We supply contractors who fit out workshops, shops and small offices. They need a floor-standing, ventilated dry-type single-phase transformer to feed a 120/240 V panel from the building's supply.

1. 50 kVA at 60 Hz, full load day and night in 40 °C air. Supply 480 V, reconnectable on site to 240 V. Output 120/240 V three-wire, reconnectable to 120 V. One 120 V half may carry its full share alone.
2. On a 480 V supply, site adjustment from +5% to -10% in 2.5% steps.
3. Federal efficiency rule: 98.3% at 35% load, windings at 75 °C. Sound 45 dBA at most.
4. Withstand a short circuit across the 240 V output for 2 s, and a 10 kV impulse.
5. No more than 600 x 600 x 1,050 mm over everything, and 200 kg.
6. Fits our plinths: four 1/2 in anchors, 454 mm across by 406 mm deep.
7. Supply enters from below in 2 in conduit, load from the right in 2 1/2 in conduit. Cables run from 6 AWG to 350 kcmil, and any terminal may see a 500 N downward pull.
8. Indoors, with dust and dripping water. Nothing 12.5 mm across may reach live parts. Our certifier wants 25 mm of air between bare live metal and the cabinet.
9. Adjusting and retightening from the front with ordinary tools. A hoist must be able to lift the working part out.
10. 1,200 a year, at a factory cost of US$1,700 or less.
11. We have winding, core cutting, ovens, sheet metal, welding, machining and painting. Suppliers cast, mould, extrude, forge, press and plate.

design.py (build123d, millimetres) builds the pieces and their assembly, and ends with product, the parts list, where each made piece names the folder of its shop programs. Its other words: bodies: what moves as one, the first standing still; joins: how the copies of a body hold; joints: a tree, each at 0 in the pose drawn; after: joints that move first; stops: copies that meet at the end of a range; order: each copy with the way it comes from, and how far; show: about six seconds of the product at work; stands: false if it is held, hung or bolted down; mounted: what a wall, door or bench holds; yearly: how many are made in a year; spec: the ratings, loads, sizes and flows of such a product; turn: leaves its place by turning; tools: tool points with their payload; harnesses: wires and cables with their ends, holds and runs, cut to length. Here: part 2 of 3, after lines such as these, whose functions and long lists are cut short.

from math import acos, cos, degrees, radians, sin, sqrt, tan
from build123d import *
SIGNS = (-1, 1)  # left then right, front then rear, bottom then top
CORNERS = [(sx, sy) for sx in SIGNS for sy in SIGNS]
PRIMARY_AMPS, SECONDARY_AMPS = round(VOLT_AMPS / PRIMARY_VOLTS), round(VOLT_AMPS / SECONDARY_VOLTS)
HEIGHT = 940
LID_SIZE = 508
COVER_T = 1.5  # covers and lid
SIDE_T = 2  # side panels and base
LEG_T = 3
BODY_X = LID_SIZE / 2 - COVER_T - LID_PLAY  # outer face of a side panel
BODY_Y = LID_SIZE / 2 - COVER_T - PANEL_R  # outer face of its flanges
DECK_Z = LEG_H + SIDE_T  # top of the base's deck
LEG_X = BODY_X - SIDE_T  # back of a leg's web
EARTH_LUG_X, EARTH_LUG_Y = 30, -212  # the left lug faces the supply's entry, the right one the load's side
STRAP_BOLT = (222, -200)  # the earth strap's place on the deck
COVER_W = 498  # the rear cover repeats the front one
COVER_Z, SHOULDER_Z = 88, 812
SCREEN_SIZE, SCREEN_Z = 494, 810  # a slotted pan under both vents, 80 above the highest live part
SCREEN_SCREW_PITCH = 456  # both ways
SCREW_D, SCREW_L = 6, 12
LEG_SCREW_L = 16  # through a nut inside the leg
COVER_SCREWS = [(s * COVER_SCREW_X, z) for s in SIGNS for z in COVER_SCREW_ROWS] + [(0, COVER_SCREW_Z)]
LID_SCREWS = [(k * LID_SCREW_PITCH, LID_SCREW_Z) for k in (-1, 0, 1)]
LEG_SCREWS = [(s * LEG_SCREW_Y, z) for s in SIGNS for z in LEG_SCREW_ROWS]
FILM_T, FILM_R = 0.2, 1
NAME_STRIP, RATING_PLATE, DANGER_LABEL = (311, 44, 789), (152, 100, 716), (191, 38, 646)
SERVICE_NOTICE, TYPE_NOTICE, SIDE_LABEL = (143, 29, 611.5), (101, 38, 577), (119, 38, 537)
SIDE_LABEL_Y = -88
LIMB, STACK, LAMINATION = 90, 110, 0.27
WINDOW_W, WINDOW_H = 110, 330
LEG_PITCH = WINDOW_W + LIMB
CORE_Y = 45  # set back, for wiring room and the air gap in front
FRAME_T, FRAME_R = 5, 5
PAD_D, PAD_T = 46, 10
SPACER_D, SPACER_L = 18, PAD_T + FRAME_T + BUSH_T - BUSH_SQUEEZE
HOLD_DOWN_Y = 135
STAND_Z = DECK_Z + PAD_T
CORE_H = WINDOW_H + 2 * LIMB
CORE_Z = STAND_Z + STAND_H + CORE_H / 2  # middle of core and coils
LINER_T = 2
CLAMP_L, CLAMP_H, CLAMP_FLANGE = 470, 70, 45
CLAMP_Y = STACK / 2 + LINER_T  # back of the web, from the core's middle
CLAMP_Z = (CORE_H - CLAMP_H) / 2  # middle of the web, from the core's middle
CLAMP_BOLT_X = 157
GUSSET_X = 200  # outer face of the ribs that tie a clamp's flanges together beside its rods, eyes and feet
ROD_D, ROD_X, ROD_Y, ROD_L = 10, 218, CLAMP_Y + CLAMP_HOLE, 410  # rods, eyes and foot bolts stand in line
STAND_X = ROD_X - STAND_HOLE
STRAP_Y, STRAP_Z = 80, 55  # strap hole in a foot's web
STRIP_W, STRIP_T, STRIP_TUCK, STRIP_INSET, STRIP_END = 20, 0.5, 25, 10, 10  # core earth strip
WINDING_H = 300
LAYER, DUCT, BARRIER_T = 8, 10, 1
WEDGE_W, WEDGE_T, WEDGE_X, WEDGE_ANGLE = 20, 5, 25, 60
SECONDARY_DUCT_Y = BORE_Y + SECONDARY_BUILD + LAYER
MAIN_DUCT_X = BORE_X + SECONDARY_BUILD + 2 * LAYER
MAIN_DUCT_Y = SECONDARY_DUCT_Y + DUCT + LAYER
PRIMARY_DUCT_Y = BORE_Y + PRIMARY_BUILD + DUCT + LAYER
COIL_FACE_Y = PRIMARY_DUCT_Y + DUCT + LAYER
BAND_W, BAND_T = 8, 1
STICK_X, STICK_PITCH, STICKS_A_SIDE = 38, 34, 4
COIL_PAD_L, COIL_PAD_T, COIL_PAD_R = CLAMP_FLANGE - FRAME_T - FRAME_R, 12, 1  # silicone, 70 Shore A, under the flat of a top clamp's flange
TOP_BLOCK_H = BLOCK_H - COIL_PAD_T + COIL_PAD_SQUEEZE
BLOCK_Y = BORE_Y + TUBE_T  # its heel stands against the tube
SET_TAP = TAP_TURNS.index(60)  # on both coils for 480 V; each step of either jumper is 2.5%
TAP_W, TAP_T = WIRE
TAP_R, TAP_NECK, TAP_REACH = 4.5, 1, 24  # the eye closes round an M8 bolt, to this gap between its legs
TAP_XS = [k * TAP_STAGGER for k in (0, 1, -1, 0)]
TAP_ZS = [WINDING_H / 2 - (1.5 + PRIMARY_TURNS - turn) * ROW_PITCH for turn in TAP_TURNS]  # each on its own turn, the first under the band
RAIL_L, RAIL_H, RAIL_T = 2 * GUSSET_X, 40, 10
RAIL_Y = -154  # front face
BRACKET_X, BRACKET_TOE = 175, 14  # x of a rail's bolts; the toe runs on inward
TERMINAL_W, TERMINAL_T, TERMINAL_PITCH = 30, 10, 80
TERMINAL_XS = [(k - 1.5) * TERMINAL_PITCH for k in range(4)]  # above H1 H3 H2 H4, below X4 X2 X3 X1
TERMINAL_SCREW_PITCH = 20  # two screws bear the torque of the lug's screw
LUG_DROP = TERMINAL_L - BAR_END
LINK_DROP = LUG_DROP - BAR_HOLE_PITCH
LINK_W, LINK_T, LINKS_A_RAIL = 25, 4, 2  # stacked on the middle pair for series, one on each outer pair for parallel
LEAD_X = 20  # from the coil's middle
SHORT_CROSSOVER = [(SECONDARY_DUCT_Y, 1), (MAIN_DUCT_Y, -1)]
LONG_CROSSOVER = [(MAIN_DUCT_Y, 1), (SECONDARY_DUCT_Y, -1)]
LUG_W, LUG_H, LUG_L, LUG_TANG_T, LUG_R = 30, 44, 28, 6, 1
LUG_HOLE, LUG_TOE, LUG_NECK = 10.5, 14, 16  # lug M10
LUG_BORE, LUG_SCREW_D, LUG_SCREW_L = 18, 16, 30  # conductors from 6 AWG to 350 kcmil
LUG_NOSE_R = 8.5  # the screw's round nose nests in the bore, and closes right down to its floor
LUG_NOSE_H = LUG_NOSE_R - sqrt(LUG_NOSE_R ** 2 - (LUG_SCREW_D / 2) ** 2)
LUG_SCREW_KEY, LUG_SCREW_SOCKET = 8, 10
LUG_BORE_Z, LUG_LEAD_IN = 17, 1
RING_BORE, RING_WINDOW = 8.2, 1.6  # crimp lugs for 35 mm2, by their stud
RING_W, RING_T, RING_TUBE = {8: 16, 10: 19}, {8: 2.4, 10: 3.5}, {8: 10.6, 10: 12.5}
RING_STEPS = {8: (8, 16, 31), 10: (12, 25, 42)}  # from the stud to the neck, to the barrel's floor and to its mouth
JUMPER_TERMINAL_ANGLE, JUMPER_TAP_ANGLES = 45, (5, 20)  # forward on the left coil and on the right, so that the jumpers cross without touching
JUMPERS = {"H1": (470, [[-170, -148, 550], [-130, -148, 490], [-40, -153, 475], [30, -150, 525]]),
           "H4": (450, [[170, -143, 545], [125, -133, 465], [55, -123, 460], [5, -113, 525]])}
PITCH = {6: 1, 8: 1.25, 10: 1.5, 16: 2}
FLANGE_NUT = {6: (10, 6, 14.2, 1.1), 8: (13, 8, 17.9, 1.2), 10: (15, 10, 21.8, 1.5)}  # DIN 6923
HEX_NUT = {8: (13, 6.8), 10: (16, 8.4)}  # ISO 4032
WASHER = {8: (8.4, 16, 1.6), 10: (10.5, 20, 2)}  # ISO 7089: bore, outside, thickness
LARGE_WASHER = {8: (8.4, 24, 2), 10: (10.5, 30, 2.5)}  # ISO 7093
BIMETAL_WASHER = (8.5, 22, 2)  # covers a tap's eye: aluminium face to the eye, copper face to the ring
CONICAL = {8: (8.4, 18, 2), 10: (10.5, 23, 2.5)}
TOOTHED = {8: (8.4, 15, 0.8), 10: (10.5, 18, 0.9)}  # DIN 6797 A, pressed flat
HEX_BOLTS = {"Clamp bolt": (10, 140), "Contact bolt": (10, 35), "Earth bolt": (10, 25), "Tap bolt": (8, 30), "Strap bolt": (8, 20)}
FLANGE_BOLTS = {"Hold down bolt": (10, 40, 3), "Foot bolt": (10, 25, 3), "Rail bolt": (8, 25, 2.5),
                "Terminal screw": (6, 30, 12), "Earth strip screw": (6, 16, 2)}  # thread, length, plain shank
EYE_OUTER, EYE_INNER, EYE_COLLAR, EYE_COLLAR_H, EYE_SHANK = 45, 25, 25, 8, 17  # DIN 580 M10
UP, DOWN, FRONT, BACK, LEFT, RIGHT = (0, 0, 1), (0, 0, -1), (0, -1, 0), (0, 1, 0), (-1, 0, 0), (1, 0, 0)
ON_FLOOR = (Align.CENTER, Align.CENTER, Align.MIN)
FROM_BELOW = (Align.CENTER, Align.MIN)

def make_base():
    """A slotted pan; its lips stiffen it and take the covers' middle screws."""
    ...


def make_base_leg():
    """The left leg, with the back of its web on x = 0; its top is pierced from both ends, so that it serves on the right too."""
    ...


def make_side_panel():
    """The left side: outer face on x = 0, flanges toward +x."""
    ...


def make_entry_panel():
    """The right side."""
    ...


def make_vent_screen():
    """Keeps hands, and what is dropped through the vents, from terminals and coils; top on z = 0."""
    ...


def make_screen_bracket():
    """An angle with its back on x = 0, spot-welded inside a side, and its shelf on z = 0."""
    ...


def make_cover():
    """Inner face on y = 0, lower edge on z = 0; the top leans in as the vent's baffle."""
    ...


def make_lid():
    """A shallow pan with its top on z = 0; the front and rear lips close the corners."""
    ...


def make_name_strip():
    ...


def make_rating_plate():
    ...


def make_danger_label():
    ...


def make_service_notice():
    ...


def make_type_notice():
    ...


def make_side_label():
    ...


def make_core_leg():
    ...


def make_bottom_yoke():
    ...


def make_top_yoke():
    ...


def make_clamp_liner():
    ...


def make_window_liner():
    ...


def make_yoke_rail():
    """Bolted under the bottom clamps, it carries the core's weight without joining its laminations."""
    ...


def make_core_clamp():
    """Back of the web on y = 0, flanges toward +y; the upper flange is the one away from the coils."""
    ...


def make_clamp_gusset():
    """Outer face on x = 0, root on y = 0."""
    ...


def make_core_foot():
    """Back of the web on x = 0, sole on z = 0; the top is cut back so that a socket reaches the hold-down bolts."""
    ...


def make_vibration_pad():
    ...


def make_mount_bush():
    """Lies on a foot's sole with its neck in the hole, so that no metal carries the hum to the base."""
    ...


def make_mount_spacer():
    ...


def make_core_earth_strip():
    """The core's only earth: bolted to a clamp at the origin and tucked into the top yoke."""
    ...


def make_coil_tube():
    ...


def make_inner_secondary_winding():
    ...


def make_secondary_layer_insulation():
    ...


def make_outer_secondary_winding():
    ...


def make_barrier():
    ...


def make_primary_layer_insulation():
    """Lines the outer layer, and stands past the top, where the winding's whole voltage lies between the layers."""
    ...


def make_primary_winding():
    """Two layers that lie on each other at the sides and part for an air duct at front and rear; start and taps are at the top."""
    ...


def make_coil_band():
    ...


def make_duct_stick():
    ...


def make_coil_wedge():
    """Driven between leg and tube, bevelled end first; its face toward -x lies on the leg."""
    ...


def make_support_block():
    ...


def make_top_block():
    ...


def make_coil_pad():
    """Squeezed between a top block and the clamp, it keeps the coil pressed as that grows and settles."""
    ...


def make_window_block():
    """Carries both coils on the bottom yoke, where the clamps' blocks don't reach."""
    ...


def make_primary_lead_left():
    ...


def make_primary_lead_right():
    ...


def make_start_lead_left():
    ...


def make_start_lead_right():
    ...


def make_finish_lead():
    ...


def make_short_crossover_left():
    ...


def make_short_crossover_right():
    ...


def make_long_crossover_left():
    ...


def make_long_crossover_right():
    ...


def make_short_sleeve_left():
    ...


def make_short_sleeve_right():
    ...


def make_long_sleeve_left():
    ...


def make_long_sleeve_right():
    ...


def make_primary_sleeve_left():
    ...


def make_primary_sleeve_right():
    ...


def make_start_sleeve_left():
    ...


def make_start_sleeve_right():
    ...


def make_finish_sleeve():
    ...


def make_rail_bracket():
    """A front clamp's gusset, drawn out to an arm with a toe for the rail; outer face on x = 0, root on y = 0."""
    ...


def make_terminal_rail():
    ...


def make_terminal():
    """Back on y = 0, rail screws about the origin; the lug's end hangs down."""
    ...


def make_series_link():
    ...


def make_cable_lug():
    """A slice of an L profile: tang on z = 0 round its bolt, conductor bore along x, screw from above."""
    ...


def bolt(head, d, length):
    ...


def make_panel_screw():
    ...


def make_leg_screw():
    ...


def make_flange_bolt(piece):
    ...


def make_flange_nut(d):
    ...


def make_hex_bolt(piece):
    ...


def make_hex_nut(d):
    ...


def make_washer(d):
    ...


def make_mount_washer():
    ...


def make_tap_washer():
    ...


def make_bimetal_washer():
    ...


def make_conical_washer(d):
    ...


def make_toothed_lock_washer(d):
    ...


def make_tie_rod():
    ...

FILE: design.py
def make_lifting_eye():
    wire = (EYE_OUTER - EYE_INNER) / 2
    with BuildPart() as eye:
        Cylinder(EYE_COLLAR / 2, EYE_COLLAR_H / 2, align=ON_FLOOR)
        with Locations((0, 0, EYE_COLLAR_H / 2)):
            Cone(EYE_COLLAR / 2, wire / 4, EYE_COLLAR_H / 2, align=ON_FLOOR)
        with Locations(Location((0, 0, EYE_OUTER / 2 + 0.1), (90, 0, 0))):
            Torus((EYE_OUTER - wire) / 2, wire / 2)
    return bolt(eye.part, 10, EYE_SHANK)


def make_lug_screw():
    with BuildPart() as screw:
        with BuildSketch(Plane.XZ):
            with BuildLine():
                shank = Polyline((0, -LUG_SCREW_L), (0, 0), (LUG_SCREW_D / 2, 0), (LUG_SCREW_D / 2, LUG_NOSE_H - LUG_SCREW_L))
                RadiusArc(shank @ 1, shank @ 0, LUG_NOSE_R)
            make_face()
        revolve(axis=Axis.Z)
        with BuildSketch():
            RegularPolygon(LUG_SCREW_KEY / 2, 6, major_radius=False)
        extrude(amount=-LUG_SCREW_SOCKET, mode=Mode.SUBTRACT)
    return screw.part


def make_crimp_lug(d):
    """Lug M8 or M10: palm on z = 0 round the stud, barrel along +x."""
    hole, palm, thickness, tube = WASHER[d][0], RING_W[d], RING_T[d], RING_TUBE[d]
    neck, barrel, mouth = RING_STEPS[d]
    with BuildPart() as lug:
        with BuildSketch():
            Circle(palm / 2)
            Rectangle(neck, palm, align=(Align.MIN, Align.CENTER))
            Circle(hole / 2, mode=Mode.SUBTRACT)
        extrude(amount=thickness)
        with BuildSketch(Plane.YZ.offset(neck)):
            RectangleRounded(palm, thickness, thickness / 5, align=FROM_BELOW)
        with BuildSketch(Plane.YZ.offset(barrel)):
            RectangleRounded(tube, tube, 0.49 * tube, align=FROM_BELOW)
        loft()
        with BuildSketch(Plane.YZ.offset(barrel)):
            RectangleRounded(tube, tube, 0.49 * tube, align=FROM_BELOW)
            with Locations((0, tube / 2)):
                Circle(RING_BORE / 2, mode=Mode.SUBTRACT)
        extrude(amount=mouth - barrel)
        with Locations((barrel + RING_WINDOW, 0, tube)):  # shows that the wire is home
            Hole(RING_WINDOW / 2, tube / 2)
    return lug.part


# ================================================================ Places
def at(point, way=UP, along=None):
    """A place with its z along the way."""
    return Plane(point, x_dir=along or (BACK if way[0] else RIGHT), z_dir=way).location


def behind(heads, grip):
    """Where the nuts of these bolts seat."""
    return [head * Pos(0, 0, -grip) * Rot(180, 0, 0) for head in heads]


def every(sets):
    return [place for places in sets.values() for place in places]


HALF_TURN, UPSIDE_DOWN = Rot(0, 0, 180), Rot(0, 180, 0)
BOTH_WAYS = (Rot(), HALF_TURN)
CORE = Pos(0, CORE_Y, CORE_Z)
COILS = [CORE * Pos(s * LEG_PITCH / 2, 0, 0) for s in SIGNS]
ENDS = [CORE * UPSIDE_DOWN, CORE]  # the bottom of the core is its top turned over

CLAMPS = [end * turn * Pos(0, CLAMP_Y, CLAMP_Z) for end in ENDS for turn in (HALF_TURN, Rot())]
RIBS = [[clamp * turn * Pos(-GUSSET_X, FRAME_T, 0) for turn in (Rot(), UPSIDE_DOWN)] for clamp in CLAMPS]
BRACKETS, GUSSETS = RIBS[0] + RIBS[2], RIBS[1] + RIBS[3]  # in the front clamps, in the rear ones
LINERS = [end * at((0, s * STACK / 2, (CORE_H - LIMB) / 2), (0, s, 0)) for end in ENDS for s in SIGNS]
WINDOW_LINERS = [end * at((0, 0, WINDOW_H / 2), DOWN) for end in ENDS]
YOKE_RAILS = [coil * at((0, 0, -CORE_H / 2), DOWN, BACK) for coil in COILS]
PADS = [Pos(sx * ROD_X, CORE_Y + sy * HOLD_DOWN_Y, DECK_Z) for sx, sy in CORNERS]
EYES = [CORE * at((sx * ROD_X, sy * ROD_Y, CORE_H / 2), UP, (sx * ROD_X, sy * ROD_Y, 0)) for sx, sy in CORNERS]  # each in its sling's plane
STRIP = CORE * Pos(0, -ROD_Y, CORE_H / 2)

STICKS = {
    "secondary": [Pos(sx * STICK_X, sy * (SECONDARY_DUCT_Y + DUCT / 2)) for sx, sy in CORNERS],
    "main": [Pos(sx * STICK_X, sy * (MAIN_DUCT_Y + DUCT / 2)) for sx, sy in CORNERS]
    + [Pos(s * (MAIN_DUCT_X + DUCT / 2), (k - (STICKS_A_SIDE - 1) / 2) * STICK_PITCH) * Rot(0, 0, 90) for s in SIGNS for k in range(STICKS_A_SIDE)],
    "primary": [Pos(sx * STICK_X, sy * (PRIMARY_DUCT_Y + DUCT / 2)) for sx, sy in CORNERS],
}
DUCT_STICKS = {(n, duct): [coil * place for place in places] for n, coil in enumerate(COILS, 1) for duct, places in STICKS.items()}
WEDGES = [coil * Rot(0, 0, sy * 90) * Pos((STACK + WEDGE_T) / 2, sx * WEDGE_X) for coil in COILS for sx, sy in CORNERS]
SUPPORT_BLOCKS, TOP_BLOCKS = ([coil * end * at((0, s * BLOCK_Y, -WINDING_H / 2), (s, 0, 0), (0, s, 0)) for coil in COILS for s in SIGNS]
                              for end in (Rot(), UPSIDE_DOWN))
COIL_PADS = [coil * Pos(0, s * (CLAMP_Y + CLAMP_FLANGE - COIL_PAD_L / 2), WINDING_H / 2 + TOP_BLOCK_H) for coil in COILS for s in SIGNS]
SET_TAPS = [coil * Pos(TAP_XS[SET_TAP], -COIL_FACE_Y - TAP_REACH, TAP_ZS[SET_TAP] + TAP_W / 2) for coil in COILS]  # on top of each eye
SHORT_HALVES = [coil * Pos(way * LEAD_X, -duct_y, WINDING_H / 2) for coil, (duct_y, way) in zip(COILS, SHORT_CROSSOVER)]
LONG_HALVES = [coil * Pos(-way * LEAD_X, -duct_y, WINDING_H / 2) for coil, (duct_y, way) in zip(COILS, LONG_CROSSOVER)]
PRIMARY_STARTS = [coil * Pos(-s * LEAD_X, -PRIMARY_DUCT_Y, WINDING_H / 2) for s, coil in zip(SIGNS, COILS)]
SECONDARY_STARTS = [coil * Pos(-s * LEAD_X, -SECONDARY_DUCT_Y, -WINDING_H / 2) * UPSIDE_DOWN for s, coil in zip(SIGNS, COILS)]
SECONDARY_FINISHES = [coil * Pos(s * LEAD_X, -MAIN_DUCT_Y, -WINDING_H / 2) * UPSIDE_DOWN for s, coil in zip(SIGNS, COILS)]

RAIL_ZS = [CORE_Z + s * CLAMP_Z for s in SIGNS]
TERMINALS = [Pos(x, RAIL_Y, z) * turn for z, turn in zip(RAIL_ZS, (UPSIDE_DOWN, Rot())) for x in TERMINAL_XS]
LINK_SEATS = [at((0, RAIL_Y - TERMINAL_T, CORE_Z + s * (CLAMP_Z - LINK_DROP)), FRONT) for s in SIGNS]
LINKS = [seat * Pos(0, 0, k * LINK_T) for k in range(LINKS_A_RAIL) for seat in LINK_SEATS]
LINE_LUGS = [terminal * at((0, -TERMINAL_T, -LUG_DROP), FRONT, DOWN) for terminal in TERMINALS]
EARTH_LUGS = [at((s * EARTH_LUG_X, EARTH_LUG_Y, DECK_Z), UP, (s, 0, 0)) for s in SIGNS]
LUGS = LINE_LUGS + EARTH_LUGS
LUG_SCREWS = [lug * Pos(LUG_NECK + LUG_L / 2, 0, LUG_BORE_Z + LUG_BORE / 2 + LUG_SCREW_L) for lug in LUGS]

TERMINAL_RINGS = [terminal * at((0, 0, -LINK_DROP), BACK, DOWN) * Rot(0, 0, -s * JUMPER_TERMINAL_ANGLE) for s, terminal in zip(SIGNS, TERMINALS[4::3])]
TAP_RINGS = [tap * at((0, 0, BIMETAL_WASHER[2]), UP, (-s, 0, 0)) * Rot(0, 0, s * angle) for s, tap, angle in zip(SIGNS, SET_TAPS, JUMPER_TAP_ANGLES)]
FOOT_RING = at((STAND_X + FRAME_T, CORE_Y - STRAP_Y, STAND_Z + STRAP_Z), RIGHT, FRONT)
DECK_RING = at((*STRAP_BOLT, DECK_Z), UP, BACK)

# Bolted contacts: the face under the conical washer, and the thickness squeezed. A flat washer lies under the nut.
CONTACTS = {
    "links": [(seat * Pos(s * TERMINAL_PITCH / 2, 0, LINKS_A_RAIL * LINK_T), LINKS_A_RAIL * LINK_T + TERMINAL_T) for seat in LINK_SEATS for s in SIGNS],
    "jumpers": [(face, TERMINAL_T + RING_T[10]) for face in behind(TERMINAL_RINGS, TERMINAL_T)],
    "spares": [(terminal * at((0, -TERMINAL_T, -LINK_DROP), FRONT), TERMINAL_T) for terminal in TERMINALS[:4:3]],  # take the links for 120 V
    "lugs": [(lug * Pos(0, 0, LUG_TANG_T), LUG_TANG_T + TERMINAL_T) for lug in LINE_LUGS],
}
TAP_GRIP = BIMETAL_WASHER[2] + TAP_W + LARGE_WASHER[8][2]
TAP_CONTACTS = {"taps": [(face, TAP_GRIP + RING_T[8]) for face in behind(TAP_RINGS, TAP_GRIP)]}
# Each earth joint has a bolt of its own, with a toothed washer in place of the conical one: it bites into the steel.
EARTH_JOINTS = {"earth lugs": [(face, SIDE_T + LUG_TANG_T) for face in behind(EARTH_LUGS, SIDE_T)]}
STRAP_JOINTS = {
    "foot": [(face, FRAME_T + RING_T[8]) for face in behind([FOOT_RING], FRAME_T)],
    "deck": [(face, LEG_T + SIDE_T + RING_T[8]) for face in behind([DECK_RING], LEG_T + SIDE_T)],
}


def contact_places(contacts, lock, flat):
    """Places of the bolts, locking washers, flat washers and nuts of these contacts."""
    locks = [face for face, _ in contacts]
    flats = [behind([face], grip)[0] for face, grip in contacts]
    return [p * Pos(0, 0, lock[2]) for p in locks], locks, flats, [p * Pos(0, 0, flat[2]) for p in flats]


CONTACT_BOLTS, CONTACT_CONES, CONTACT_WASHERS, CONTACT_NUTS = contact_places(every(CONTACTS), CONICAL[10], WASHER[10])
EARTH_BOLTS, EARTH_LOCKS, EARTH_WASHERS, EARTH_NUTS = contact_places(every(EARTH_JOINTS), TOOTHED[10], WASHER[10])
TAP_BOLTS, TAP_CONES, TAP_WASHERS, TAP_NUTS = contact_places(every(TAP_CONTACTS), CONICAL[8], WASHER[8])
STRAP_BOLTS, STRAP_LOCKS, STRAP_WASHERS, STRAP_NUTS = contact_places(every(STRAP_JOINTS), TOOTHED[8], WASHER[8])

PANEL_SCREWS = {
    "front cover": [at((x, -BODY_Y - COVER_T, z), FRONT) for x, z in COVER_SCREWS],
    "rear cover": [at((x, BODY_Y + COVER_T, z), BACK) for x, z in COVER_SCREWS],
    "lid": [at((s * LID_SIZE / 2, y, z), (s, 0, 0)) for s in SIGNS for y, z in LID_SCREWS],
    "vent screen": [at((sx * SCREEN_SCREW_PITCH / 2, sy * SCREEN_SCREW_PITCH / 2, SCREEN_Z)) for sx, sy in CORNERS],
}
SCREEN_BRACKETS = [turn * Pos(-LEG_X, s * SCREEN_SCREW_PITCH / 2, SCREEN_Z - COVER_T) for turn in BOTH_WAYS for s in SIGNS]
LEG_SCREW_HEADS = [at((s * BODY_X, y, z), (s, 0, 0)) for s in SIGNS for y, z in LEG_SCREWS]
CLAMP_WASHERS = [at((s * CLAMP_BOLT_X, CORE_Y + CLAMP_Y + FRAME_T, z), BACK) for z in RAIL_ZS for s in SIGNS]
FOOT_BOLTS = [CORE * Pos(sx * ROD_X, sy * ROD_Y, FRAME_T - CORE_H / 2) for sx, sy in CORNERS]
MOUNT_WASHERS = [pad * Pos(0, 0, SPACER_L) for pad in PADS]
RAIL_BOLTS = {
    "terminal rails": [at((s * BRACKET_X, RAIL_Y, z), FRONT) for z in RAIL_ZS for s in SIGNS],
    "yoke rails": [rail * Pos(s * ROD_Y, 0, RAIL_T) for s in SIGNS for rail in YOKE_RAILS],
}
TERMINAL_SCREWS = [terminal * at((0, -TERMINAL_T, s * TERMINAL_SCREW_PITCH / 2), FRONT) for terminal in TERMINALS for s in SIGNS]
STRIP_SCREW = STRIP * Pos(0, 0, STRIP_T)
M10_CONES = {**CONTACTS, "clamps": CLAMP_WASHERS}  # on the clamp bolts they keep up the squeeze as the liners settle
M10_WASHERS = {**CONTACTS, **EARTH_JOINTS}
M8_WASHERS = {**TAP_CONTACTS, **STRAP_JOINTS}
ROD_SEATS = [CORE * at((sx * ROD_X, sy * ROD_Y, sz * (CLAMP_Z - CLAMP_H / 2 + FRAME_T)), (0, 0, sz)) for sz in SIGNS for sx, sy in CORNERS]
M10_NUTS = {
    "clamps": behind(CLAMP_WASHERS, 2 * (CLAMP_Y + FRAME_T)),
    "feet": behind(FOOT_BOLTS, 2 * FRAME_T),
    "rods": ROD_SEATS,
    "back nuts": behind(ROD_SEATS, FRAME_T),  # each rod's end grips its bare flange between two serrated nuts, which earths the top frame
    "eyes": behind(EYES, FRAME_T),
    "pads": behind(PADS, SIDE_T + LEG_T),
}
M6_NUTS = {
    "terminals": behind(TERMINAL_SCREWS, TERMINAL_T + RAIL_T),
    "strip": behind([STRIP_SCREW], STRIP_T + FRAME_T),
    "legs": behind(LEG_SCREW_HEADS, SIDE_T + LEG_T),
}


def on_cover(size):
    return at((0, -BODY_Y - COVER_T, size[2]), FRONT)


def placed(piece, places):
    return [place * piece for place in places]


if __name__ == "__main__":
    assembly = Compound(children=[
        Location() * make_base(),  # Base-1
        *placed(make_base_leg(), [turn * Pos(-LEG_X, 0, 0) for turn in BOTH_WAYS]),  # Base leg
        Pos(-BODY_X, 0, 0) * make_side_panel(),  # Side panel-1
        HALF_TURN * Pos(-BODY_X, 0, 0) * make_entry_panel(),  # Entry panel-1
        *placed(make_screen_bracket(), SCREEN_BRACKETS),  # Screen bracket
        Pos(0, 0, SCREEN_Z) * make_vent_screen(),  # Vent screen-1
        *placed(make_cover(), [turn * Pos(0, -BODY_Y, COVER_Z) for turn in BOTH_WAYS]),  # Cover
        Pos(0, 0, HEIGHT) * make_lid(),  # Lid-1
        *placed(make_panel_screw(), every(PANEL_SCREWS)),  # Panel screw
        *placed(make_leg_screw(), LEG_SCREW_HEADS),  # Leg screw
        on_cover(NAME_STRIP) * make_name_strip(),  # Name strip-1
        on_cover(RATING_PLATE) * make_rating_plate(),  # Rating plate-1
        on_cover(DANGER_LABEL) * make_danger_label(),  # Danger label-1
        on_cover(SERVICE_NOTICE) * make_service_notice(),  # Service notice-1
        on_cover(TYPE_NOTICE) * make_type_notice(),  # Type notice-1
        at((-BODY_X, SIDE_LABEL_Y, SIDE_LABEL[2]), LEFT) * make_side_label(),  # Side label-1
        *placed(make_core_leg(), [coil * Rot(0, s * 90, 0) for s, coil in zip(SIGNS, COILS)]),  # Core leg
        ENDS[0] * Pos(0, 0, (CORE_H - LIMB) / 2) * make_bottom_yoke(),  # Bottom yoke-1
        ENDS[1] * Pos(0, 0, (CORE_H - LIMB) / 2) * make_top_yoke(),  # Top yoke-1
        *placed(make_clamp_liner(), LINERS),  # Clamp liner
        *placed(make_window_liner(), WINDOW_LINERS),  # Window liner
        *placed(make_yoke_rail(), YOKE_RAILS),  # Yoke rail
        *placed(make_core_clamp(), CLAMPS),  # Core clamp
        *placed(make_clamp_gusset(), GUSSETS),  # Clamp gusset
        *placed(make_core_foot(), [Pos(0, CORE_Y, STAND_Z) * turn * Pos(STAND_X, 0, 0) for turn in (HALF_TURN, Rot())]),  # Core foot
        *placed(make_vibration_pad(), PADS),  # Vibration pad
        *placed(make_mount_spacer(), PADS),  # Mount spacer
        *placed(make_mount_bush(), [pad * Pos(0, 0, PAD_T + FRAME_T) for pad in PADS]),  # Mount bush
        *placed(make_mount_washer(), MOUNT_WASHERS),  # Mount washer
        STRIP * make_core_earth_strip(),  # Core earth strip-1
        *placed(make_tie_rod(), [CORE * Pos(sx * ROD_X, sy * ROD_Y, ROD_L / 2) for sx, sy in CORNERS]),  # Tie rod
        *placed(make_lifting_eye(), EYES),  # Lifting eye
        *placed(make_coil_tube(), COILS),  # Coil tube
        *placed(make_inner_secondary_winding(), COILS),  # Inner secondary winding
        *placed(make_outer_secondary_winding(), COILS),  # Outer secondary winding
        *placed(make_secondary_layer_insulation(), COILS),  # Secondary layer insulation
        *placed(make_barrier(), COILS),  # Barrier
        *placed(make_primary_winding(), COILS),  # Primary winding
        *placed(make_primary_layer_insulation(), COILS),  # Primary layer insulation
        *placed(make_coil_band(), [coil * Pos(0, 0, s * (WINDING_H - BAND_W) / 2) for coil in COILS for s in SIGNS]),  # Coil band
        *placed(make_duct_stick(), every(DUCT_STICKS)),  # Duct stick
        *placed(make_coil_wedge(), WEDGES),  # Coil wedge
        *placed(make_support_block(), SUPPORT_BLOCKS),  # Support block
        *placed(make_top_block(), TOP_BLOCKS),  # Top block
        *placed(make_coil_pad(), COIL_PADS),  # Coil pad
        WINDOW_LINERS[0] * Pos(0, 0, LINER_T) * make_window_block(),  # Window block-1
        SHORT_HALVES[0] * make_short_crossover_left(),  # Short crossover left-1
        SHORT_HALVES[1] * make_short_crossover_right(),  # Short crossover right-1
        LONG_HALVES[0] * make_long_crossover_left(),  # Long crossover left-1
        LONG_HALVES[1] * make_long_crossover_right(),  # Long crossover right-1
        SHORT_HALVES[0] * make_short_sleeve_left(),  # Short sleeve left-1
        SHORT_HALVES[1] * make_short_sleeve_right(),  # Short sleeve right-1
        LONG_HALVES[0] * make_long_sleeve_left(),  # Long sleeve left-1
        LONG_HALVES[1] * make_long_sleeve_right(),  # Long sleeve right-1
        PRIMARY_STARTS[0] * make_primary_lead_left(),  # Primary lead left-1
        PRIMARY_STARTS[1] * make_primary_lead_right(),  # Primary lead right-1
        SECONDARY_STARTS[0] * make_start_lead_left(),  # Start lead left-1
        SECONDARY_STARTS[1] * make_start_lead_right(),  # Start lead right-1
        *placed(make_finish_lead(), SECONDARY_FINISHES),  # Finish lead
        PRIMARY_STARTS[0] * make_primary_sleeve_left(),  # Primary sleeve left-1
        PRIMARY_STARTS[1] * make_primary_sleeve_right(),  # Primary sleeve right-1
        SECONDARY_STARTS[0] * make_start_sleeve_left(),  # Start sleeve left-1
        SECONDARY_STARTS[1] * make_start_sleeve_right(),  # Start sleeve right-1
        *placed(make_finish_sleeve(), SECONDARY_FINISHES),  # Finish sleeve
        *placed(make_rail_bracket(), BRACKETS),  # Rail bracket
        *placed(make_terminal_rail(), [at((0, RAIL_Y + RAIL_T, z), FRONT) for z in RAIL_ZS]),  # Terminal rail
        *placed(make_terminal(), TERMINALS),  # Terminal
        *placed(make_series_link(), LINKS),  # Series link
        *placed(make_cable_lug(), LUGS),  # Cable lug
        *placed(make_lug_screw(), LUG_SCREWS),  # Lug screw
        *placed(make_crimp_lug(10), TERMINAL_RINGS),  # Crimp lug M10
        *placed(make_crimp_lug(8), TAP_RINGS + [FOOT_RING, DECK_RING]),  # Crimp lug M8
        *placed(make_hex_bolt("Contact bolt"), CONTACT_BOLTS),  # Contact bolt
        *placed(make_conical_washer(10), CONTACT_CONES + CLAMP_WASHERS),  # Conical washer M10
        *placed(make_washer(10), CONTACT_WASHERS + EARTH_WASHERS),  # Washer M10
        *placed(make_hex_nut(10), CONTACT_NUTS + EARTH_NUTS),  # Nut M10
        *placed(make_hex_bolt("Earth bolt"), EARTH_BOLTS),  # Earth bolt
        *placed(make_toothed_lock_washer(10), EARTH_LOCKS),  # Toothed lock washer
        *placed(make_hex_bolt("Strap bolt"), STRAP_BOLTS),  # Strap bolt
        *placed(make_toothed_lock_washer(8), STRAP_LOCKS),  # Toothed lock washer M8
        *placed(make_hex_bolt("Tap bolt"), TAP_BOLTS),  # Tap bolt
        *placed(make_conical_washer(8), TAP_CONES),  # Conical washer M8
        *placed(make_tap_washer(), behind(SET_TAPS, TAP_W)),  # Tap washer
        *placed(make_bimetal_washer(), SET_TAPS),  # Bimetal washer
        *placed(make_washer(8), TAP_WASHERS + STRAP_WASHERS),  # Washer M8
        *placed(make_hex_nut(8), TAP_NUTS + STRAP_NUTS),  # Nut M8
        *placed(make_hex_bolt("Clamp bolt"), [place * Pos(0, 0, CONICAL[10][2]) for place in CLAMP_WASHERS]),  # Clamp bolt
        *placed(make_flange_bolt("Foot bolt"), FOOT_BOLTS),  # Foot bolt
        *placed(make_flange_bolt("Hold down bolt"), [place * Pos(0, 0, LARGE_WASHER[10][2]) for place in MOUNT_WASHERS]),  # Hold down bolt
        *placed(make_flange_bolt("Rail bolt"), every(RAIL_BOLTS)),  # Rail bolt
        *placed(make_flange_bolt("Terminal screw"), TERMINAL_SCREWS),  # Terminal screw
        STRIP_SCREW * make_flange_bolt("Earth strip screw"),  # Earth strip screw-1
        *placed(make_flange_nut(10), every(M10_NUTS)),  # Flange nut M10
        *placed(make_flange_nut(8), behind(every(RAIL_BOLTS), RAIL_T + FRAME_T)),  # Flange nut M8
        *placed(make_flange_nut(6), every(M6_NUTS)),  # Flange nut M6
    ])


# ================================================================ Product
GREY, BLACK = "#a9b1b4 paint", "black paint"
RED, CREAM, AMBER, IVORY = "#b8352a plastic", "#ecd49a plastic", "#cf8a34 plastic", "#d9d6bd plastic"
CORE_STEEL = "grain-oriented electrical steel"
HOT_GRP = "pultruded GRP"  # all that touches a winding: the high-temperature polyester grade of a UL 1446 class 220 insulation system
MADE = {
    "Base": ("steel DC01", GREY),
    "Base leg": ("steel DC01", GREY),
    "Side panel": ("steel DC01", GREY),
    "Entry panel": ("steel DC01", GREY),
    "Screen bracket": ("steel DC01", GREY),
    "Vent screen": ("steel DC01", GREY),
    "Cover": ("steel DC01", GREY),
    "Lid": ("steel DC01", GREY),
    "Core leg": (CORE_STEEL, "steel"),
    "Bottom yoke": (CORE_STEEL, "steel"),
    "Top yoke": (CORE_STEEL, "steel"),
    "Clamp liner": ("GPO-3 laminate", RED),
    "Window liner": (HOT_GRP, IVORY),
    "Yoke rail": ("GPO-3 laminate", RED),
    "Core clamp": ("mild steel S235", BLACK),
    "Clamp gusset": ("mild steel S235", BLACK),
    "Core foot": ("mild steel S235", BLACK),
    "Vibration pad": ("rubber CR", "black rubber"),
    "Mount bush": ("rubber CR", "black rubber"),
    "Mount spacer": ("mild steel S235", "zinc steel"),
    "Core earth strip": ("copper ETP", "tin"),
    "Coil tube": ("insulation winding", AMBER),
    "Inner secondary winding": ("aluminium winding", CREAM),
    "Outer secondary winding": ("aluminium winding", CREAM),
    "Secondary layer insulation": ("insulation winding", IVORY),
    "Barrier": ("insulation winding", IVORY),
    "Primary winding": ("aluminium winding", CREAM),
    "Primary layer insulation": ("insulation winding", IVORY),
    "Coil band": ("insulation winding", AMBER),
    "Duct stick": (HOT_GRP, IVORY),
    "Coil wedge": (HOT_GRP, IVORY),
    "Support block": (HOT_GRP, IVORY),
    "Top block": (HOT_GRP, IVORY),
    "Coil pad": ("silicone HTV", "#b8352a rubber"),
    "Window block": (HOT_GRP, IVORY),
    "Short crossover left": ("aluminium 1350", "aluminium"),
    "Short crossover right": ("aluminium 1350", "aluminium"),
    "Long crossover left": ("aluminium 1350", "aluminium"),
    "Long crossover right": ("aluminium 1350", "aluminium"),
    "Primary lead left": ("aluminium 1350", "aluminium"),
    "Primary lead right": ("aluminium 1350", "aluminium"),
    "Start lead left": ("aluminium 1350", "aluminium"),
    "Start lead right": ("aluminium 1350", "aluminium"),
    "Finish lead": ("aluminium 1350", "aluminium"),
    "Rail bracket": ("mild steel S235", BLACK),
    "Terminal rail": ("GPO-3 laminate", RED),
    "Terminal": ("aluminium 6101-T6", "tin"),  # hard bus bar, tinned but for the end that is welded
    "Series link": ("copper ETP", "tin"),
    "Cable lug": ("aluminium 6061-T6", "tin"),
}


def thread(male, d, start, end):
    return {"male": male, "d": d, "pitch": PITCH[d], "from": [0, 0, start], "to": [0, 0, end]}


def plated(name, grams, *threads):
    return {"bought": name, "material": "steel, class 8.8", "finish": "zinc steel", "grams": grams, "threads": list(threads)}


def flange_bolt(piece, grams):
    d, length, shank = FLANGE_BOLTS[piece]
    return plated(f"hex flange bolt M{d} x {length}, class 8.8, zinc plated, DIN 6921", grams, thread(True, d, -shank, -length))


def flange_nut(d, grams):
    return plated(f"serrated flange nut M{d}, class 8, zinc plated, DIN 6923", grams, thread(False, d, 0, FLANGE_NUT[d][1]))


def locking(name, grams):
    return {"bought": name, "material": "spring steel", "finish": "zinc steel", "grams": grams}


def film(size, colour):
    return {"bought": f"self-adhesive label {size[0]} x {size[1]}", "material": "polyester film", "finish": f"{colour} plastic",
            "grams": round(size[0] * size[1] * FILM_T * 1.4 / 1000, 1)}


def sleeving(bore, grams):
    return {"bought": f"silicone-coated fibreglass sleeving, bore {bore}, class 220, cut to length", "material": "silicone on fibreglass braid",
            "finish": "black rubber", "grams": grams}


BOUGHT = {
    "Panel screw": {**plated(f"thread-forming hex washer head screw M{SCREW_D} x {SCREW_L}, serrated, zinc plated, thread to DIN 7500", 6,
                             {**thread(True, SCREW_D, 0, -SCREW_L), "pitch": -PITCH[SCREW_D]}), "material": "case-hardened steel"},
    "Leg screw": plated(f"hex washer head screw M{SCREW_D} x {LEG_SCREW_L}, serrated, zinc plated", 7, thread(True, SCREW_D, 0, -LEG_SCREW_L)),
    "Name strip": film(NAME_STRIP, "#e9f07a"),
    "Rating plate": film(RATING_PLATE, "white"),
    "Danger label": film(DANGER_LABEL, "white"),
    "Service notice": film(SERVICE_NOTICE, "white"),
    "Type notice": film(TYPE_NOTICE, "white"),
    "Side label": film(SIDE_LABEL, "white"),
    "Tie rod": {"bought": f"ROD M{ROD_D}x{ROD_L}"},
    "Lifting eye": {**plated("eye bolt DIN580 M10, 230 kg, steel C15E, zinc-plated", 93, thread(True, 10, 0, -EYE_SHANK)), "material": "forged steel C15E"},
    "Mount washer": {"bought": "large or penny washer ISO7093 M10, 30 x 2.5, zinc steel", "material": "mild steel", "finish": "zinc steel", "grams": 12},
    "Tap washer": {"bought": "large or penny washer ISO7093 M8, 24 x 2, zinc steel", "material": "mild steel", "finish": "zinc steel", "grams": 6},
    "Bimetal washer": {"bought": "aluminium-copper contact washer M8, 22 x 2", "material": "copper-clad aluminium", "finish": "copper", "grams": 2.6},
    "Short sleeve left": sleeving(16, 2),
    "Short sleeve right": sleeving(16, 2),
    "Long sleeve left": sleeving(18, 6),
    "Long sleeve right": sleeving(18, 7),
    "Primary sleeve left": sleeving(16, 5),
    "Primary sleeve right": sleeving(16, 5),
    "Start sleeve left": sleeving(18, 6),
    "Start sleeve right": sleeving(18, 6),
    "Finish sleeve": sleeving(18, 5),
    "Lug screw": {**plated(f"socket set screw M{LUG_SCREW_D} x {LUG_SCREW_L} for cable lugs, round nose, zinc plated", 36,
                           thread(True, LUG_SCREW_D, 0, round(LUG_NOSE_H - LUG_SCREW_L, 1))), "material": "steel, class 22H"},
    "Crimp lug M10": {"bought": "compression cable lug 35 mm2, M10, DIN 46235", "material": "copper, tinned", "finish": "tin", "grams": 30},
    "Crimp lug M8": {"bought": "bare ring terminal 35 mm2, M8", "material": "copper, tinned", "finish": "tin", "grams": 11},
    **{piece: {"bought": f"ISO4017 M{d}x{length}"} for piece, (d, length) in HEX_BOLTS.items()},
    **{f"Washer M{d}": {"bought": f"ISO7089 M{d}"} for d in WASHER},
    **{f"Nut M{d}": {"bought": f"ISO4032 M{d}"} for d in HEX_NUT},
    "Conical washer M10": locking("conical washer DIN 6796 M10", 6.5),
    "Conical washer M8": locking("conical washer DIN 6796 M8", 3.1),
    "Toothed lock washer": locking("toothed lock washer DIN 6797 A M10", 1),
    "Toothed lock washer M8": locking("toothed lock washer DIN 6797 A M8", 0.7),
    **{piece: flange_bolt(piece, grams)
       for piece, grams in {"Hold down bolt": 38, "Foot bolt": 30, "Rail bolt": 19, "Terminal screw": 11, "Earth strip screw": 8}.items()},
    "Flange nut M10": flange_nut(10, 13),
    "Flange nut M8": flange_nut(8, 8),
    "Flange nut M6": flange_nut(6, 4),
}


def copies(piece, *numbers):
    return [f"{piece}-{n}" for n in numbers]


def run(piece, first, last):
    return copies(piece, *range(first, last + 1))


def of_set(piece, sets, key):
    """The copies of a piece that stand at one of its sets of places."""
    keys = [k for k, places in sets.items() for _ in places]
    return copies(piece, *(n for n, k in enumerate(keys, 1) if k == key))


def body_of(copy):
    return copy.lower().replace("-", " ")


def put(names, way, travel=40):
    return {"put": names, "from": list(way), "travel": travel}


def against(way):
    return tuple(-v for v in way)


BASE_LEGS = run("Base leg", 1, 2)
FRONT_LABELS = ["Name strip-1", "Rating plate-1", "Danger label-1", "Service notice-1", "Type notice-1"]
SIDES = {1: "left", 2: "right"}
YOKES = {1: "Bottom yoke-1", 2: "Top yoke-1"}
CLAMP_RIBS = {1: run("Rail bracket", 1, 2), 2: run("Clamp gusset", 1, 2), 3: run("Rail bracket", 3, 4), 4: run("Clamp gusset", 3, 4)}
SIDE_BRACKETS = {"Side panel-1": run("Screen bracket", 1, 2), "Entry panel-1": run("Screen bracket", 3, 4)}
CROSSOVERS = {1: ("Short crossover left-1", "Long crossover left-1"), 2: ("Long crossover right-1", "Short crossover right-1")}  # inner, outer


def coil_bars(n):
    """A coil's three windings from the inside, each with the bars that are welded to it."""
    return {f"Inner secondary winding-{n}": [f"Start lead {SIDES[n]}-1", CROSSOVERS[n][0]],
            f"Outer secondary winding-{n}": [f"Finish lead-{n}", CROSSOVERS[n][1]],
            f"Primary winding-{n}": [f"Primary lead {SIDES[n]}-1"]}


def sleeve_of(bar):
    return bar.replace("lead", "sleeve").replace("crossover", "sleeve")

def coil_joins(n):
    """Leads and crossovers are TIG-welded to the bared ends of the strip, and the leads to their terminals."""
    bars, tube, barrier = coil_bars(n), f"Coil tube-{n}", f"Barrier-{n}"
    inner, outer, high = bars
    sticks = {duct: of_set("Duct stick", DUCT_STICKS, (n, duct)) for duct in STICKS}
    paper = f"Secondary layer insulation-{n}"
    varnished = [(inner, tube), (high, barrier), (f"Core leg-{n}", "Bottom yoke-1"), (f"Core leg-{n}", "Top yoke-1")]
    varnished += [(paper, outer), (f"Primary layer insulation-{n}", high)]
    varnished += [(stick, wall) for duct, walls in (("secondary", (inner, paper)), ("main", (outer, barrier))) for stick in sticks[duct] for wall in walls]
    varnished += [(piece, high) for piece in sticks["primary"] + run("Coil band", 2 * n - 1, 2 * n)]
    varnished += [(wedge, wall) for wedge in run("Coil wedge", 4 * n - 3, 4 * n) for wall in (tube, f"Core leg-{n}")]
    varnished += [(f"Clamp liner-{n}", "Bottom yoke-1"), (f"Clamp liner-{n + 2}", "Top yoke-1")]
    varnished += [(f"Clamp liner-{k}", f"Core clamp-{k}") for k in (n, n + 2)]
    varnished += [(f"Window liner-{n}", YOKES[n]), ("Window block-1", high)]
    varnished += [(block, high) for piece in ("Support block", "Top block") for block in run(piece, 2 * n - 1, 2 * n)]
    varnished += [(sleeve_of(bar), bar) for bar in every(bars)]
    welded = [(bar, winding) for winding in bars for bar in bars[winding]]
    welded += [(bars[winding][0], f"Terminal-{k}") for winding, k in ((inner, 1 + n), (outer, 3 * n - 2), (high, 5 + n))]
    return [[a, b, "glue"] for a, b in varnished] + [[a, b, "weld"] for a, b in welded]


def coil_steps(n):
    sticks = {duct: of_set("Duct stick", DUCT_STICKS, (n, duct)) for duct in STICKS}
    bars = coil_bars(n)
    inner, outer, high = bars
    return {"group": f"{SIDES[n]} coil", "steps": [
        {"put": [inner]},
        put(bars[inner][:1], DOWN), put(bars[inner][1:], UP),
        put([f"Coil tube-{n}"], UP, 330),
        {"put": [outer], "in_place": "wound"},
        put(bars[outer][:1], DOWN), put(bars[outer][1:], FRONT, 80),
        {"put": [f"Secondary layer insulation-{n}"], "in_place": "wound"},
        put(sticks["secondary"], DOWN, 330),
        put(sticks["main"], DOWN, 330),
        {"put": [high], "in_place": "wound"},
        {"put": bars[high], "path": [[0, 0, 10], [0, -80, 0]]},
        {"put": [f"Barrier-{n}"], "in_place": "wound"},
        {"put": [sleeve_of(bar) for bar in every(bars)], "in_place": "threaded"},
        put(sticks["primary"], UP, 330),
        {"put": [f"Primary layer insulation-{n}"], "in_place": "wound"},
        {"put": run("Coil band", 2 * n - 1, 2 * n), "in_place": "wound"},
    ]}


def bracketed(panel, outward):
    """A side has the screen's brackets spot-welded in, is coated, and goes onto its leg."""
    return [{"group": body_of(panel), "steps": [{"put": [panel]}, put(SIDE_BRACKETS[panel], against(outward))]}, put([f"@{body_of(panel)}"], outward, 60)]


def ribbed(n, way):
    """A clamp has its two ribs MIG-welded to web and flanges, and is then painted."""
    return {"group": f"core clamp {n}", "steps": [{"put": [f"Core clamp-{n}"]}, put(CLAMP_RIBS[n], way, 60)]}


def clamp_steps(first, outward):
    """Channels and through bolts of one yoke; outward is the way from the coils."""
    front, rear = first, first + 1
    return [
        ribbed(front, FRONT), put([f"@core clamp {front}"], outward, 100),
        ribbed(rear, BACK), put([f"@core clamp {rear}"], outward, 100),
        put(of_set("Conical washer M10", M10_CONES, "clamps")[front - 1:rear], BACK, 60),
        put(run("Clamp bolt", front, rear), BACK, 200),
        {"put": of_set("Flange nut M10", M10_NUTS, "clamps")[front - 1:rear], "path": [[0, -60, 0], [60 * v for v in outward]]},
    ]


def inside_channel(names, way):
    """Nuts and bolts that come in by the open end of a channel, left pair and right pair."""
    return [{"put": pair, "path": [[0, 0, way], [s * 60, 0, 0]]} for s, pair in zip(SIGNS, (names[:2], names[2:]))]


def contact_steps(key, way):
    """Bolts come from the way, nuts from the other side."""
    kinds = [(CONTACTS, "Conical washer M10", "Contact bolt"), (EARTH_JOINTS, "Toothed lock washer", "Earth bolt"),
             (STRAP_JOINTS, "Toothed lock washer M8", "Strap bolt")]
    d, washers = (8, M8_WASHERS) if key in M8_WASHERS else (10, M10_WASHERS)
    return ([put(of_set(piece, sets, key), way) for sets, *heads in kinds if key in sets for piece in heads]
            + [put(of_set(f"{piece} M{d}", washers, key), against(way), 25) for piece in ("Washer", "Nut")])


def way_of(place):
    return tuple(round(v) for v in Plane(place).z_dir)


def panel_screws(key):
    return of_set("Panel screw", PANEL_SCREWS, key)


LEG_NUTS = of_set("Flange nut M6", M6_NUTS, "legs")
ROD_NUTS, BACK_NUTS = (of_set("Flange nut M10", M10_NUTS, key) for key in ("rods", "back nuts"))
YOKE_RAIL_NUTS = of_set("Flange nut M8", RAIL_BOLTS, "yoke rails")
CORE_AND_COILS = {"group": "core and coils", "steps": [
    {"put": ["Bottom yoke-1"]},
    put(run("Core leg", 1, 2), UP, 100),
    put(["Clamp liner-1"], FRONT), put(["Clamp liner-2"], BACK),
    *clamp_steps(1, DOWN),
    put(run("Yoke rail", 1, 2), DOWN),
    put(of_set("Rail bolt", RAIL_BOLTS, "yoke rails"), DOWN),
    *[{"put": pair, "path": [[0, 0, 15], [0, s * 60, 0]]} for s, pair in zip(SIGNS, (YOKE_RAIL_NUTS[:2], YOKE_RAIL_NUTS[2:]))],
    put(run("Core foot", 1, 2), DOWN),
    *inside_channel(run("Foot bolt", 1, 4), 30),
    *inside_channel(of_set("Flange nut M10", M10_NUTS, "feet"), -20),
    put(["Window liner-1"], UP, 430), put(["Window block-1"], UP, 430),
    put(run("Support block", 1, 4), UP),
    coil_steps(1), put(["@left coil"], UP, 540),
    coil_steps(2), put(["@right coil"], UP, 540),  # the crossovers' halves are then TIG-welded together, in front of the coils
    put(run("Coil wedge", 1, 8), UP, 420),
    put(["Window liner-2"], UP, 100),
    put(["Top yoke-1"], UP, 100),
    put(run("Clamp liner", 3, 4), UP, 100),
    *[{"put": copies("Top block", k, k + 2), "path": [[0, 0, 10], [0, s * 80, 0]]} for k, s in enumerate(SIGNS, 1)],
    put(run("Coil pad", 1, 4), UP, 120),
    put(run("Tie rod", 1, 4), UP),
    put(BACK_NUTS[:4], UP, 420),
    *inside_channel(ROD_NUTS[:4], -20),
    put(BACK_NUTS[4:], UP),  # set to a gauge: the top nuts draw the clamps down onto them and squeeze the pads, before the clamp bolts are tightened
    *clamp_steps(3, UP),
    *inside_channel(ROD_NUTS[4:], 20),
    put(run("Lifting eye", 1, 4), UP),
    *inside_channel(of_set("Flange nut M10", M10_NUTS, "eyes"), -20),
    put(["Core earth strip-1"], UP),
    put(["Earth strip screw-1"], UP),
    put(of_set("Flange nut M6", M6_NUTS, "strip"), DOWN, 20),
    put(run("Terminal", 1, 4) + run("Terminal", 6, 7), FRONT, 60),  # welded to their leads in a jig, before the rails slide in behind them
    put(run("Terminal rail", 1, 2), LEFT, 460),
    put(of_set("Rail bolt", RAIL_BOLTS, "terminal rails"), FRONT),
    put(of_set("Flange nut M8", RAIL_BOLTS, "terminal rails"), BACK),
    put(copies("Terminal", 5, 8), FRONT, 60),
    put(run("Terminal screw", 1, 16), FRONT),
    *[{"put": run("Flange nut M6", first, first + 7), "path": [[0, 20, 0], [TERMINAL_PITCH / 2, 0, 0], [0, 0, s * 50], [0, -80, 0]]}
      for first, s in zip((1, 9), SIGNS)],
]}
# Torques in N m: contact, earth and foot bolts and the tie rods' nuts 40; hold-down bolts and lug screws 30; strap bolts 20; rail bolts 15;
# clamp and tap bolts and M6 nuts 8; panel screws 5.
ORDER = [
    {"group": "base and legs", "steps": [{"put": ["Base-1"]}, put(BASE_LEGS, DOWN)]},  # spot-welded, then coated as one
    {"put": ["@base and legs"]},
    put(run("Vibration pad", 1, 4), UP),
    CORE_AND_COILS, put(["@core and coils"], UP, 100),
    *[put(run(piece, 1, 4), UP, 60) for piece in ("Mount bush", "Mount spacer", "Mount washer", "Hold down bolt")],
    put(of_set("Flange nut M10", M10_NUTS, "pads"), DOWN, 30),
    put(run("Series link", 1, 2), FRONT), put(run("Series link", 3, 4), FRONT), *contact_steps("links", FRONT), *contact_steps("spares", FRONT),
    put(run("Crimp lug M10", 1, 2), BACK, 20), *contact_steps("jumpers", FRONT),
    put(run("Bimetal washer", 1, 2), FRONT, 30), put(run("Crimp lug M8", 1, 2), FRONT, 20),
    *[{"put": run(piece, 1, 2), "path": [[0, 0, lift], [0, -25, 0], [0, 0, -40], [0, -120, 0]]}
      for piece, lift in {"Tap washer": -5, "Conical washer M8": -5, "Tap bolt": -32, "Washer M8": 14, "Nut M8": 14}.items()],
    put(run("Cable lug", 1, 8), FRONT), *contact_steps("lugs", FRONT),
    put(["Crimp lug M8-3"], RIGHT), *contact_steps("foot", LEFT),
    put(["Crimp lug M8-4"], UP), *contact_steps("deck", DOWN),
    put(run("Cable lug", 9, 10), UP), *contact_steps("earth lugs", DOWN),
    put(run("Lug screw", 1, 8), FRONT), put(run("Lug screw", 9, 10), UP),
    *bracketed("Side panel-1", LEFT), put(run("Leg screw", 1, 4), LEFT), put(LEG_NUTS[:4], RIGHT, 60),
    *bracketed("Entry panel-1", RIGHT), put(run("Leg screw", 5, 8), RIGHT), put(LEG_NUTS[4:], LEFT, 60),
    put(["Vent screen-1"], UP, 160), put(panel_screws("vent screen"), UP),
    put(["Cover-2"], BACK, 60), put(panel_screws("rear cover"), BACK),
    put(["Cover-1"], FRONT, 60), put(panel_screws("front cover"), FRONT),
    put(["Lid-1"], UP), put(panel_screws("lid")[:3], LEFT), put(panel_screws("lid")[3:], RIGHT),
    put(FRONT_LABELS, FRONT), put(["Side label-1"], LEFT),
]

PANELS = {"front cover": ["Cover-1"] + FRONT_LABELS, "rear cover": ["Cover-2"], "lid": ["Lid-1"], "vent screen": ["Vent screen-1"]}
LIFT, ASIDE = 200, 100
UNSCREWED = 360 * (SCREW_L + 1) / PITCH[SCREW_D]
LUG_SCREW_TRAVEL = LUG_BORE  # from clear of the bore until the nose meets its floor
LUG_SCREW_RANGE = [-360 * LUG_SCREW_TRAVEL / PITCH[LUG_SCREW_D], 360 * LUG_SCREW_L / PITCH[LUG_SCREW_D]]
LUG_SCREW_COPIES = run("Lug screw", 1, len(LUGS))
TURNED_SCREWS = [screw for panel in PANELS for screw in panel_screws(panel)] + LUG_SCREW_COPIES


def screw_joint(copy, place, d, span):
    return {"name": body_of(copy), "type": "screw", "on": "frame", "moves": body_of(copy), "at": list(place.position),
            "axis": way_of(place), "pitch": PITCH[d], "range": span, "comes_out": True}


def unscrewed(panel):
    return {body_of(screw): UNSCREWED for screw in panel_screws(panel)}


def panel_joint(panel, point, way, first=None):
    return {"name": panel, "type": "slide", "on": "frame", "moves": panel, "at": list(point), "axis": list(way), "range": [0, LIFT],
            "comes_out": True, "holds_by": "hand", "after": first or unscrewed(panel)}


def cable_end(on, lug, place, d):
    """The conductor is crimped with its end under the barrel's window."""
    end = place * Pos(RING_STEPS[d][1] + RING_WINDOW, 0, RING_TUBE[d] / 2)
    return {"on": on, "drawn": lug, "by": f"ring M{d}", "at": list(end.position), "out": list(Plane(place).x_dir)}


def jumper(net, side):
    """From an outer primary terminal across to the nominal tap of the other coil."""
    coil, (length, way) = 3 - side, JUMPERS[net]
    return {"name": f"Tap jumper {net}", "after": "Nut M8-2",
            "ends": {"terminal": cable_end(f"Terminal-{2 + 3 * side}", f"Crimp lug M10-{side}", TERMINAL_RINGS[side - 1], 10),
                     "tap": cable_end(f"Primary winding-{coil}", f"Crimp lug M8-{coil}", TAP_RINGS[coil - 1], 8)},
            "runs": [["terminal", length, *way, "tap"]],
            "wires": [[net, "terminal.1", "tap.1", "35 mm2 white silicone 600 V", PRIMARY_AMPS]]}


ALL_UNSCREWED = {screw: turns for panel in PANELS for screw, turns in unscrewed(panel).items()}

product = {
    "name": "Ventilated single-phase dry-type transformer, 50 kVA",
    "yearly": 1200,
    "pieces": {**{name: {"folder": name.lower().replace(" ", "_"), "material": material, "finish": finish} for name, (material, finish) in MADE.items()}, **BOUGHT},
    "bodies": {"frame": ["Base-1"], **PANELS, **{body_of(screw): [screw] for screw in TURNED_SCREWS}},
    "joins": [*coil_joins(1), *coil_joins(2),
              *[[rib, f"Core clamp-{n}", "weld"] for n, ribs in CLAMP_RIBS.items() for rib in ribs],
              *[[left, right, "weld"] for left, right in zip(CROSSOVERS[1], reversed(CROSSOVERS[2]))],
              *[[bracket, panel, "weld"] for panel, brackets in SIDE_BRACKETS.items() for bracket in brackets],
              *[[leg, "Base-1", "weld"] for leg in BASE_LEGS],
              *[[f"Coil pad-{n}", f"Top block-{n}", "glue"] for n in range(1, len(COIL_PADS) + 1)],  # with silicone adhesive
              *[[copy, "Cover-1", "glue"] for copy in FRONT_LABELS], ["Side label-1", "Side panel-1", "glue"]],
    "joints": [
        {**panel_joint("front cover", (-COVER_W / 2, -BODY_Y, CORE_Z), FRONT),
         "type": "turn-slide", "about": list(DOWN), "range": {"slide": [0, LIFT], "turn": [0, ASIDE]}},
        panel_joint("rear cover", (0, BODY_Y, CORE_Z), BACK),
        panel_joint("lid", (0, 0, HEIGHT), UP),
        panel_joint("vent screen", (0, 0, SCREEN_Z), UP, {**ALL_UNSCREWED, "front cover.slide": LIFT, "rear cover": LIFT, "lid": LIFT}),
        *[screw_joint(screw, place, SCREW_D, [0, UNSCREWED]) for panel in PANELS for screw, place in zip(panel_screws(panel), PANEL_SCREWS[panel])],
        *[{**screw_joint(screw, place, LUG_SCREW_D, LUG_SCREW_RANGE), "after": {**unscrewed("front cover"), "front cover.slide": LIFT}}
          for screw, place in zip(LUG_SCREW_COPIES, LUG_SCREWS)],
    ],
    "stops": [{"joint": body_of(screw), "at": LUG_SCREW_RANGE[0], "between": [screw, f"Cable lug-{n}"]} for n, screw in enumerate(LUG_SCREW_COPIES, 1)],
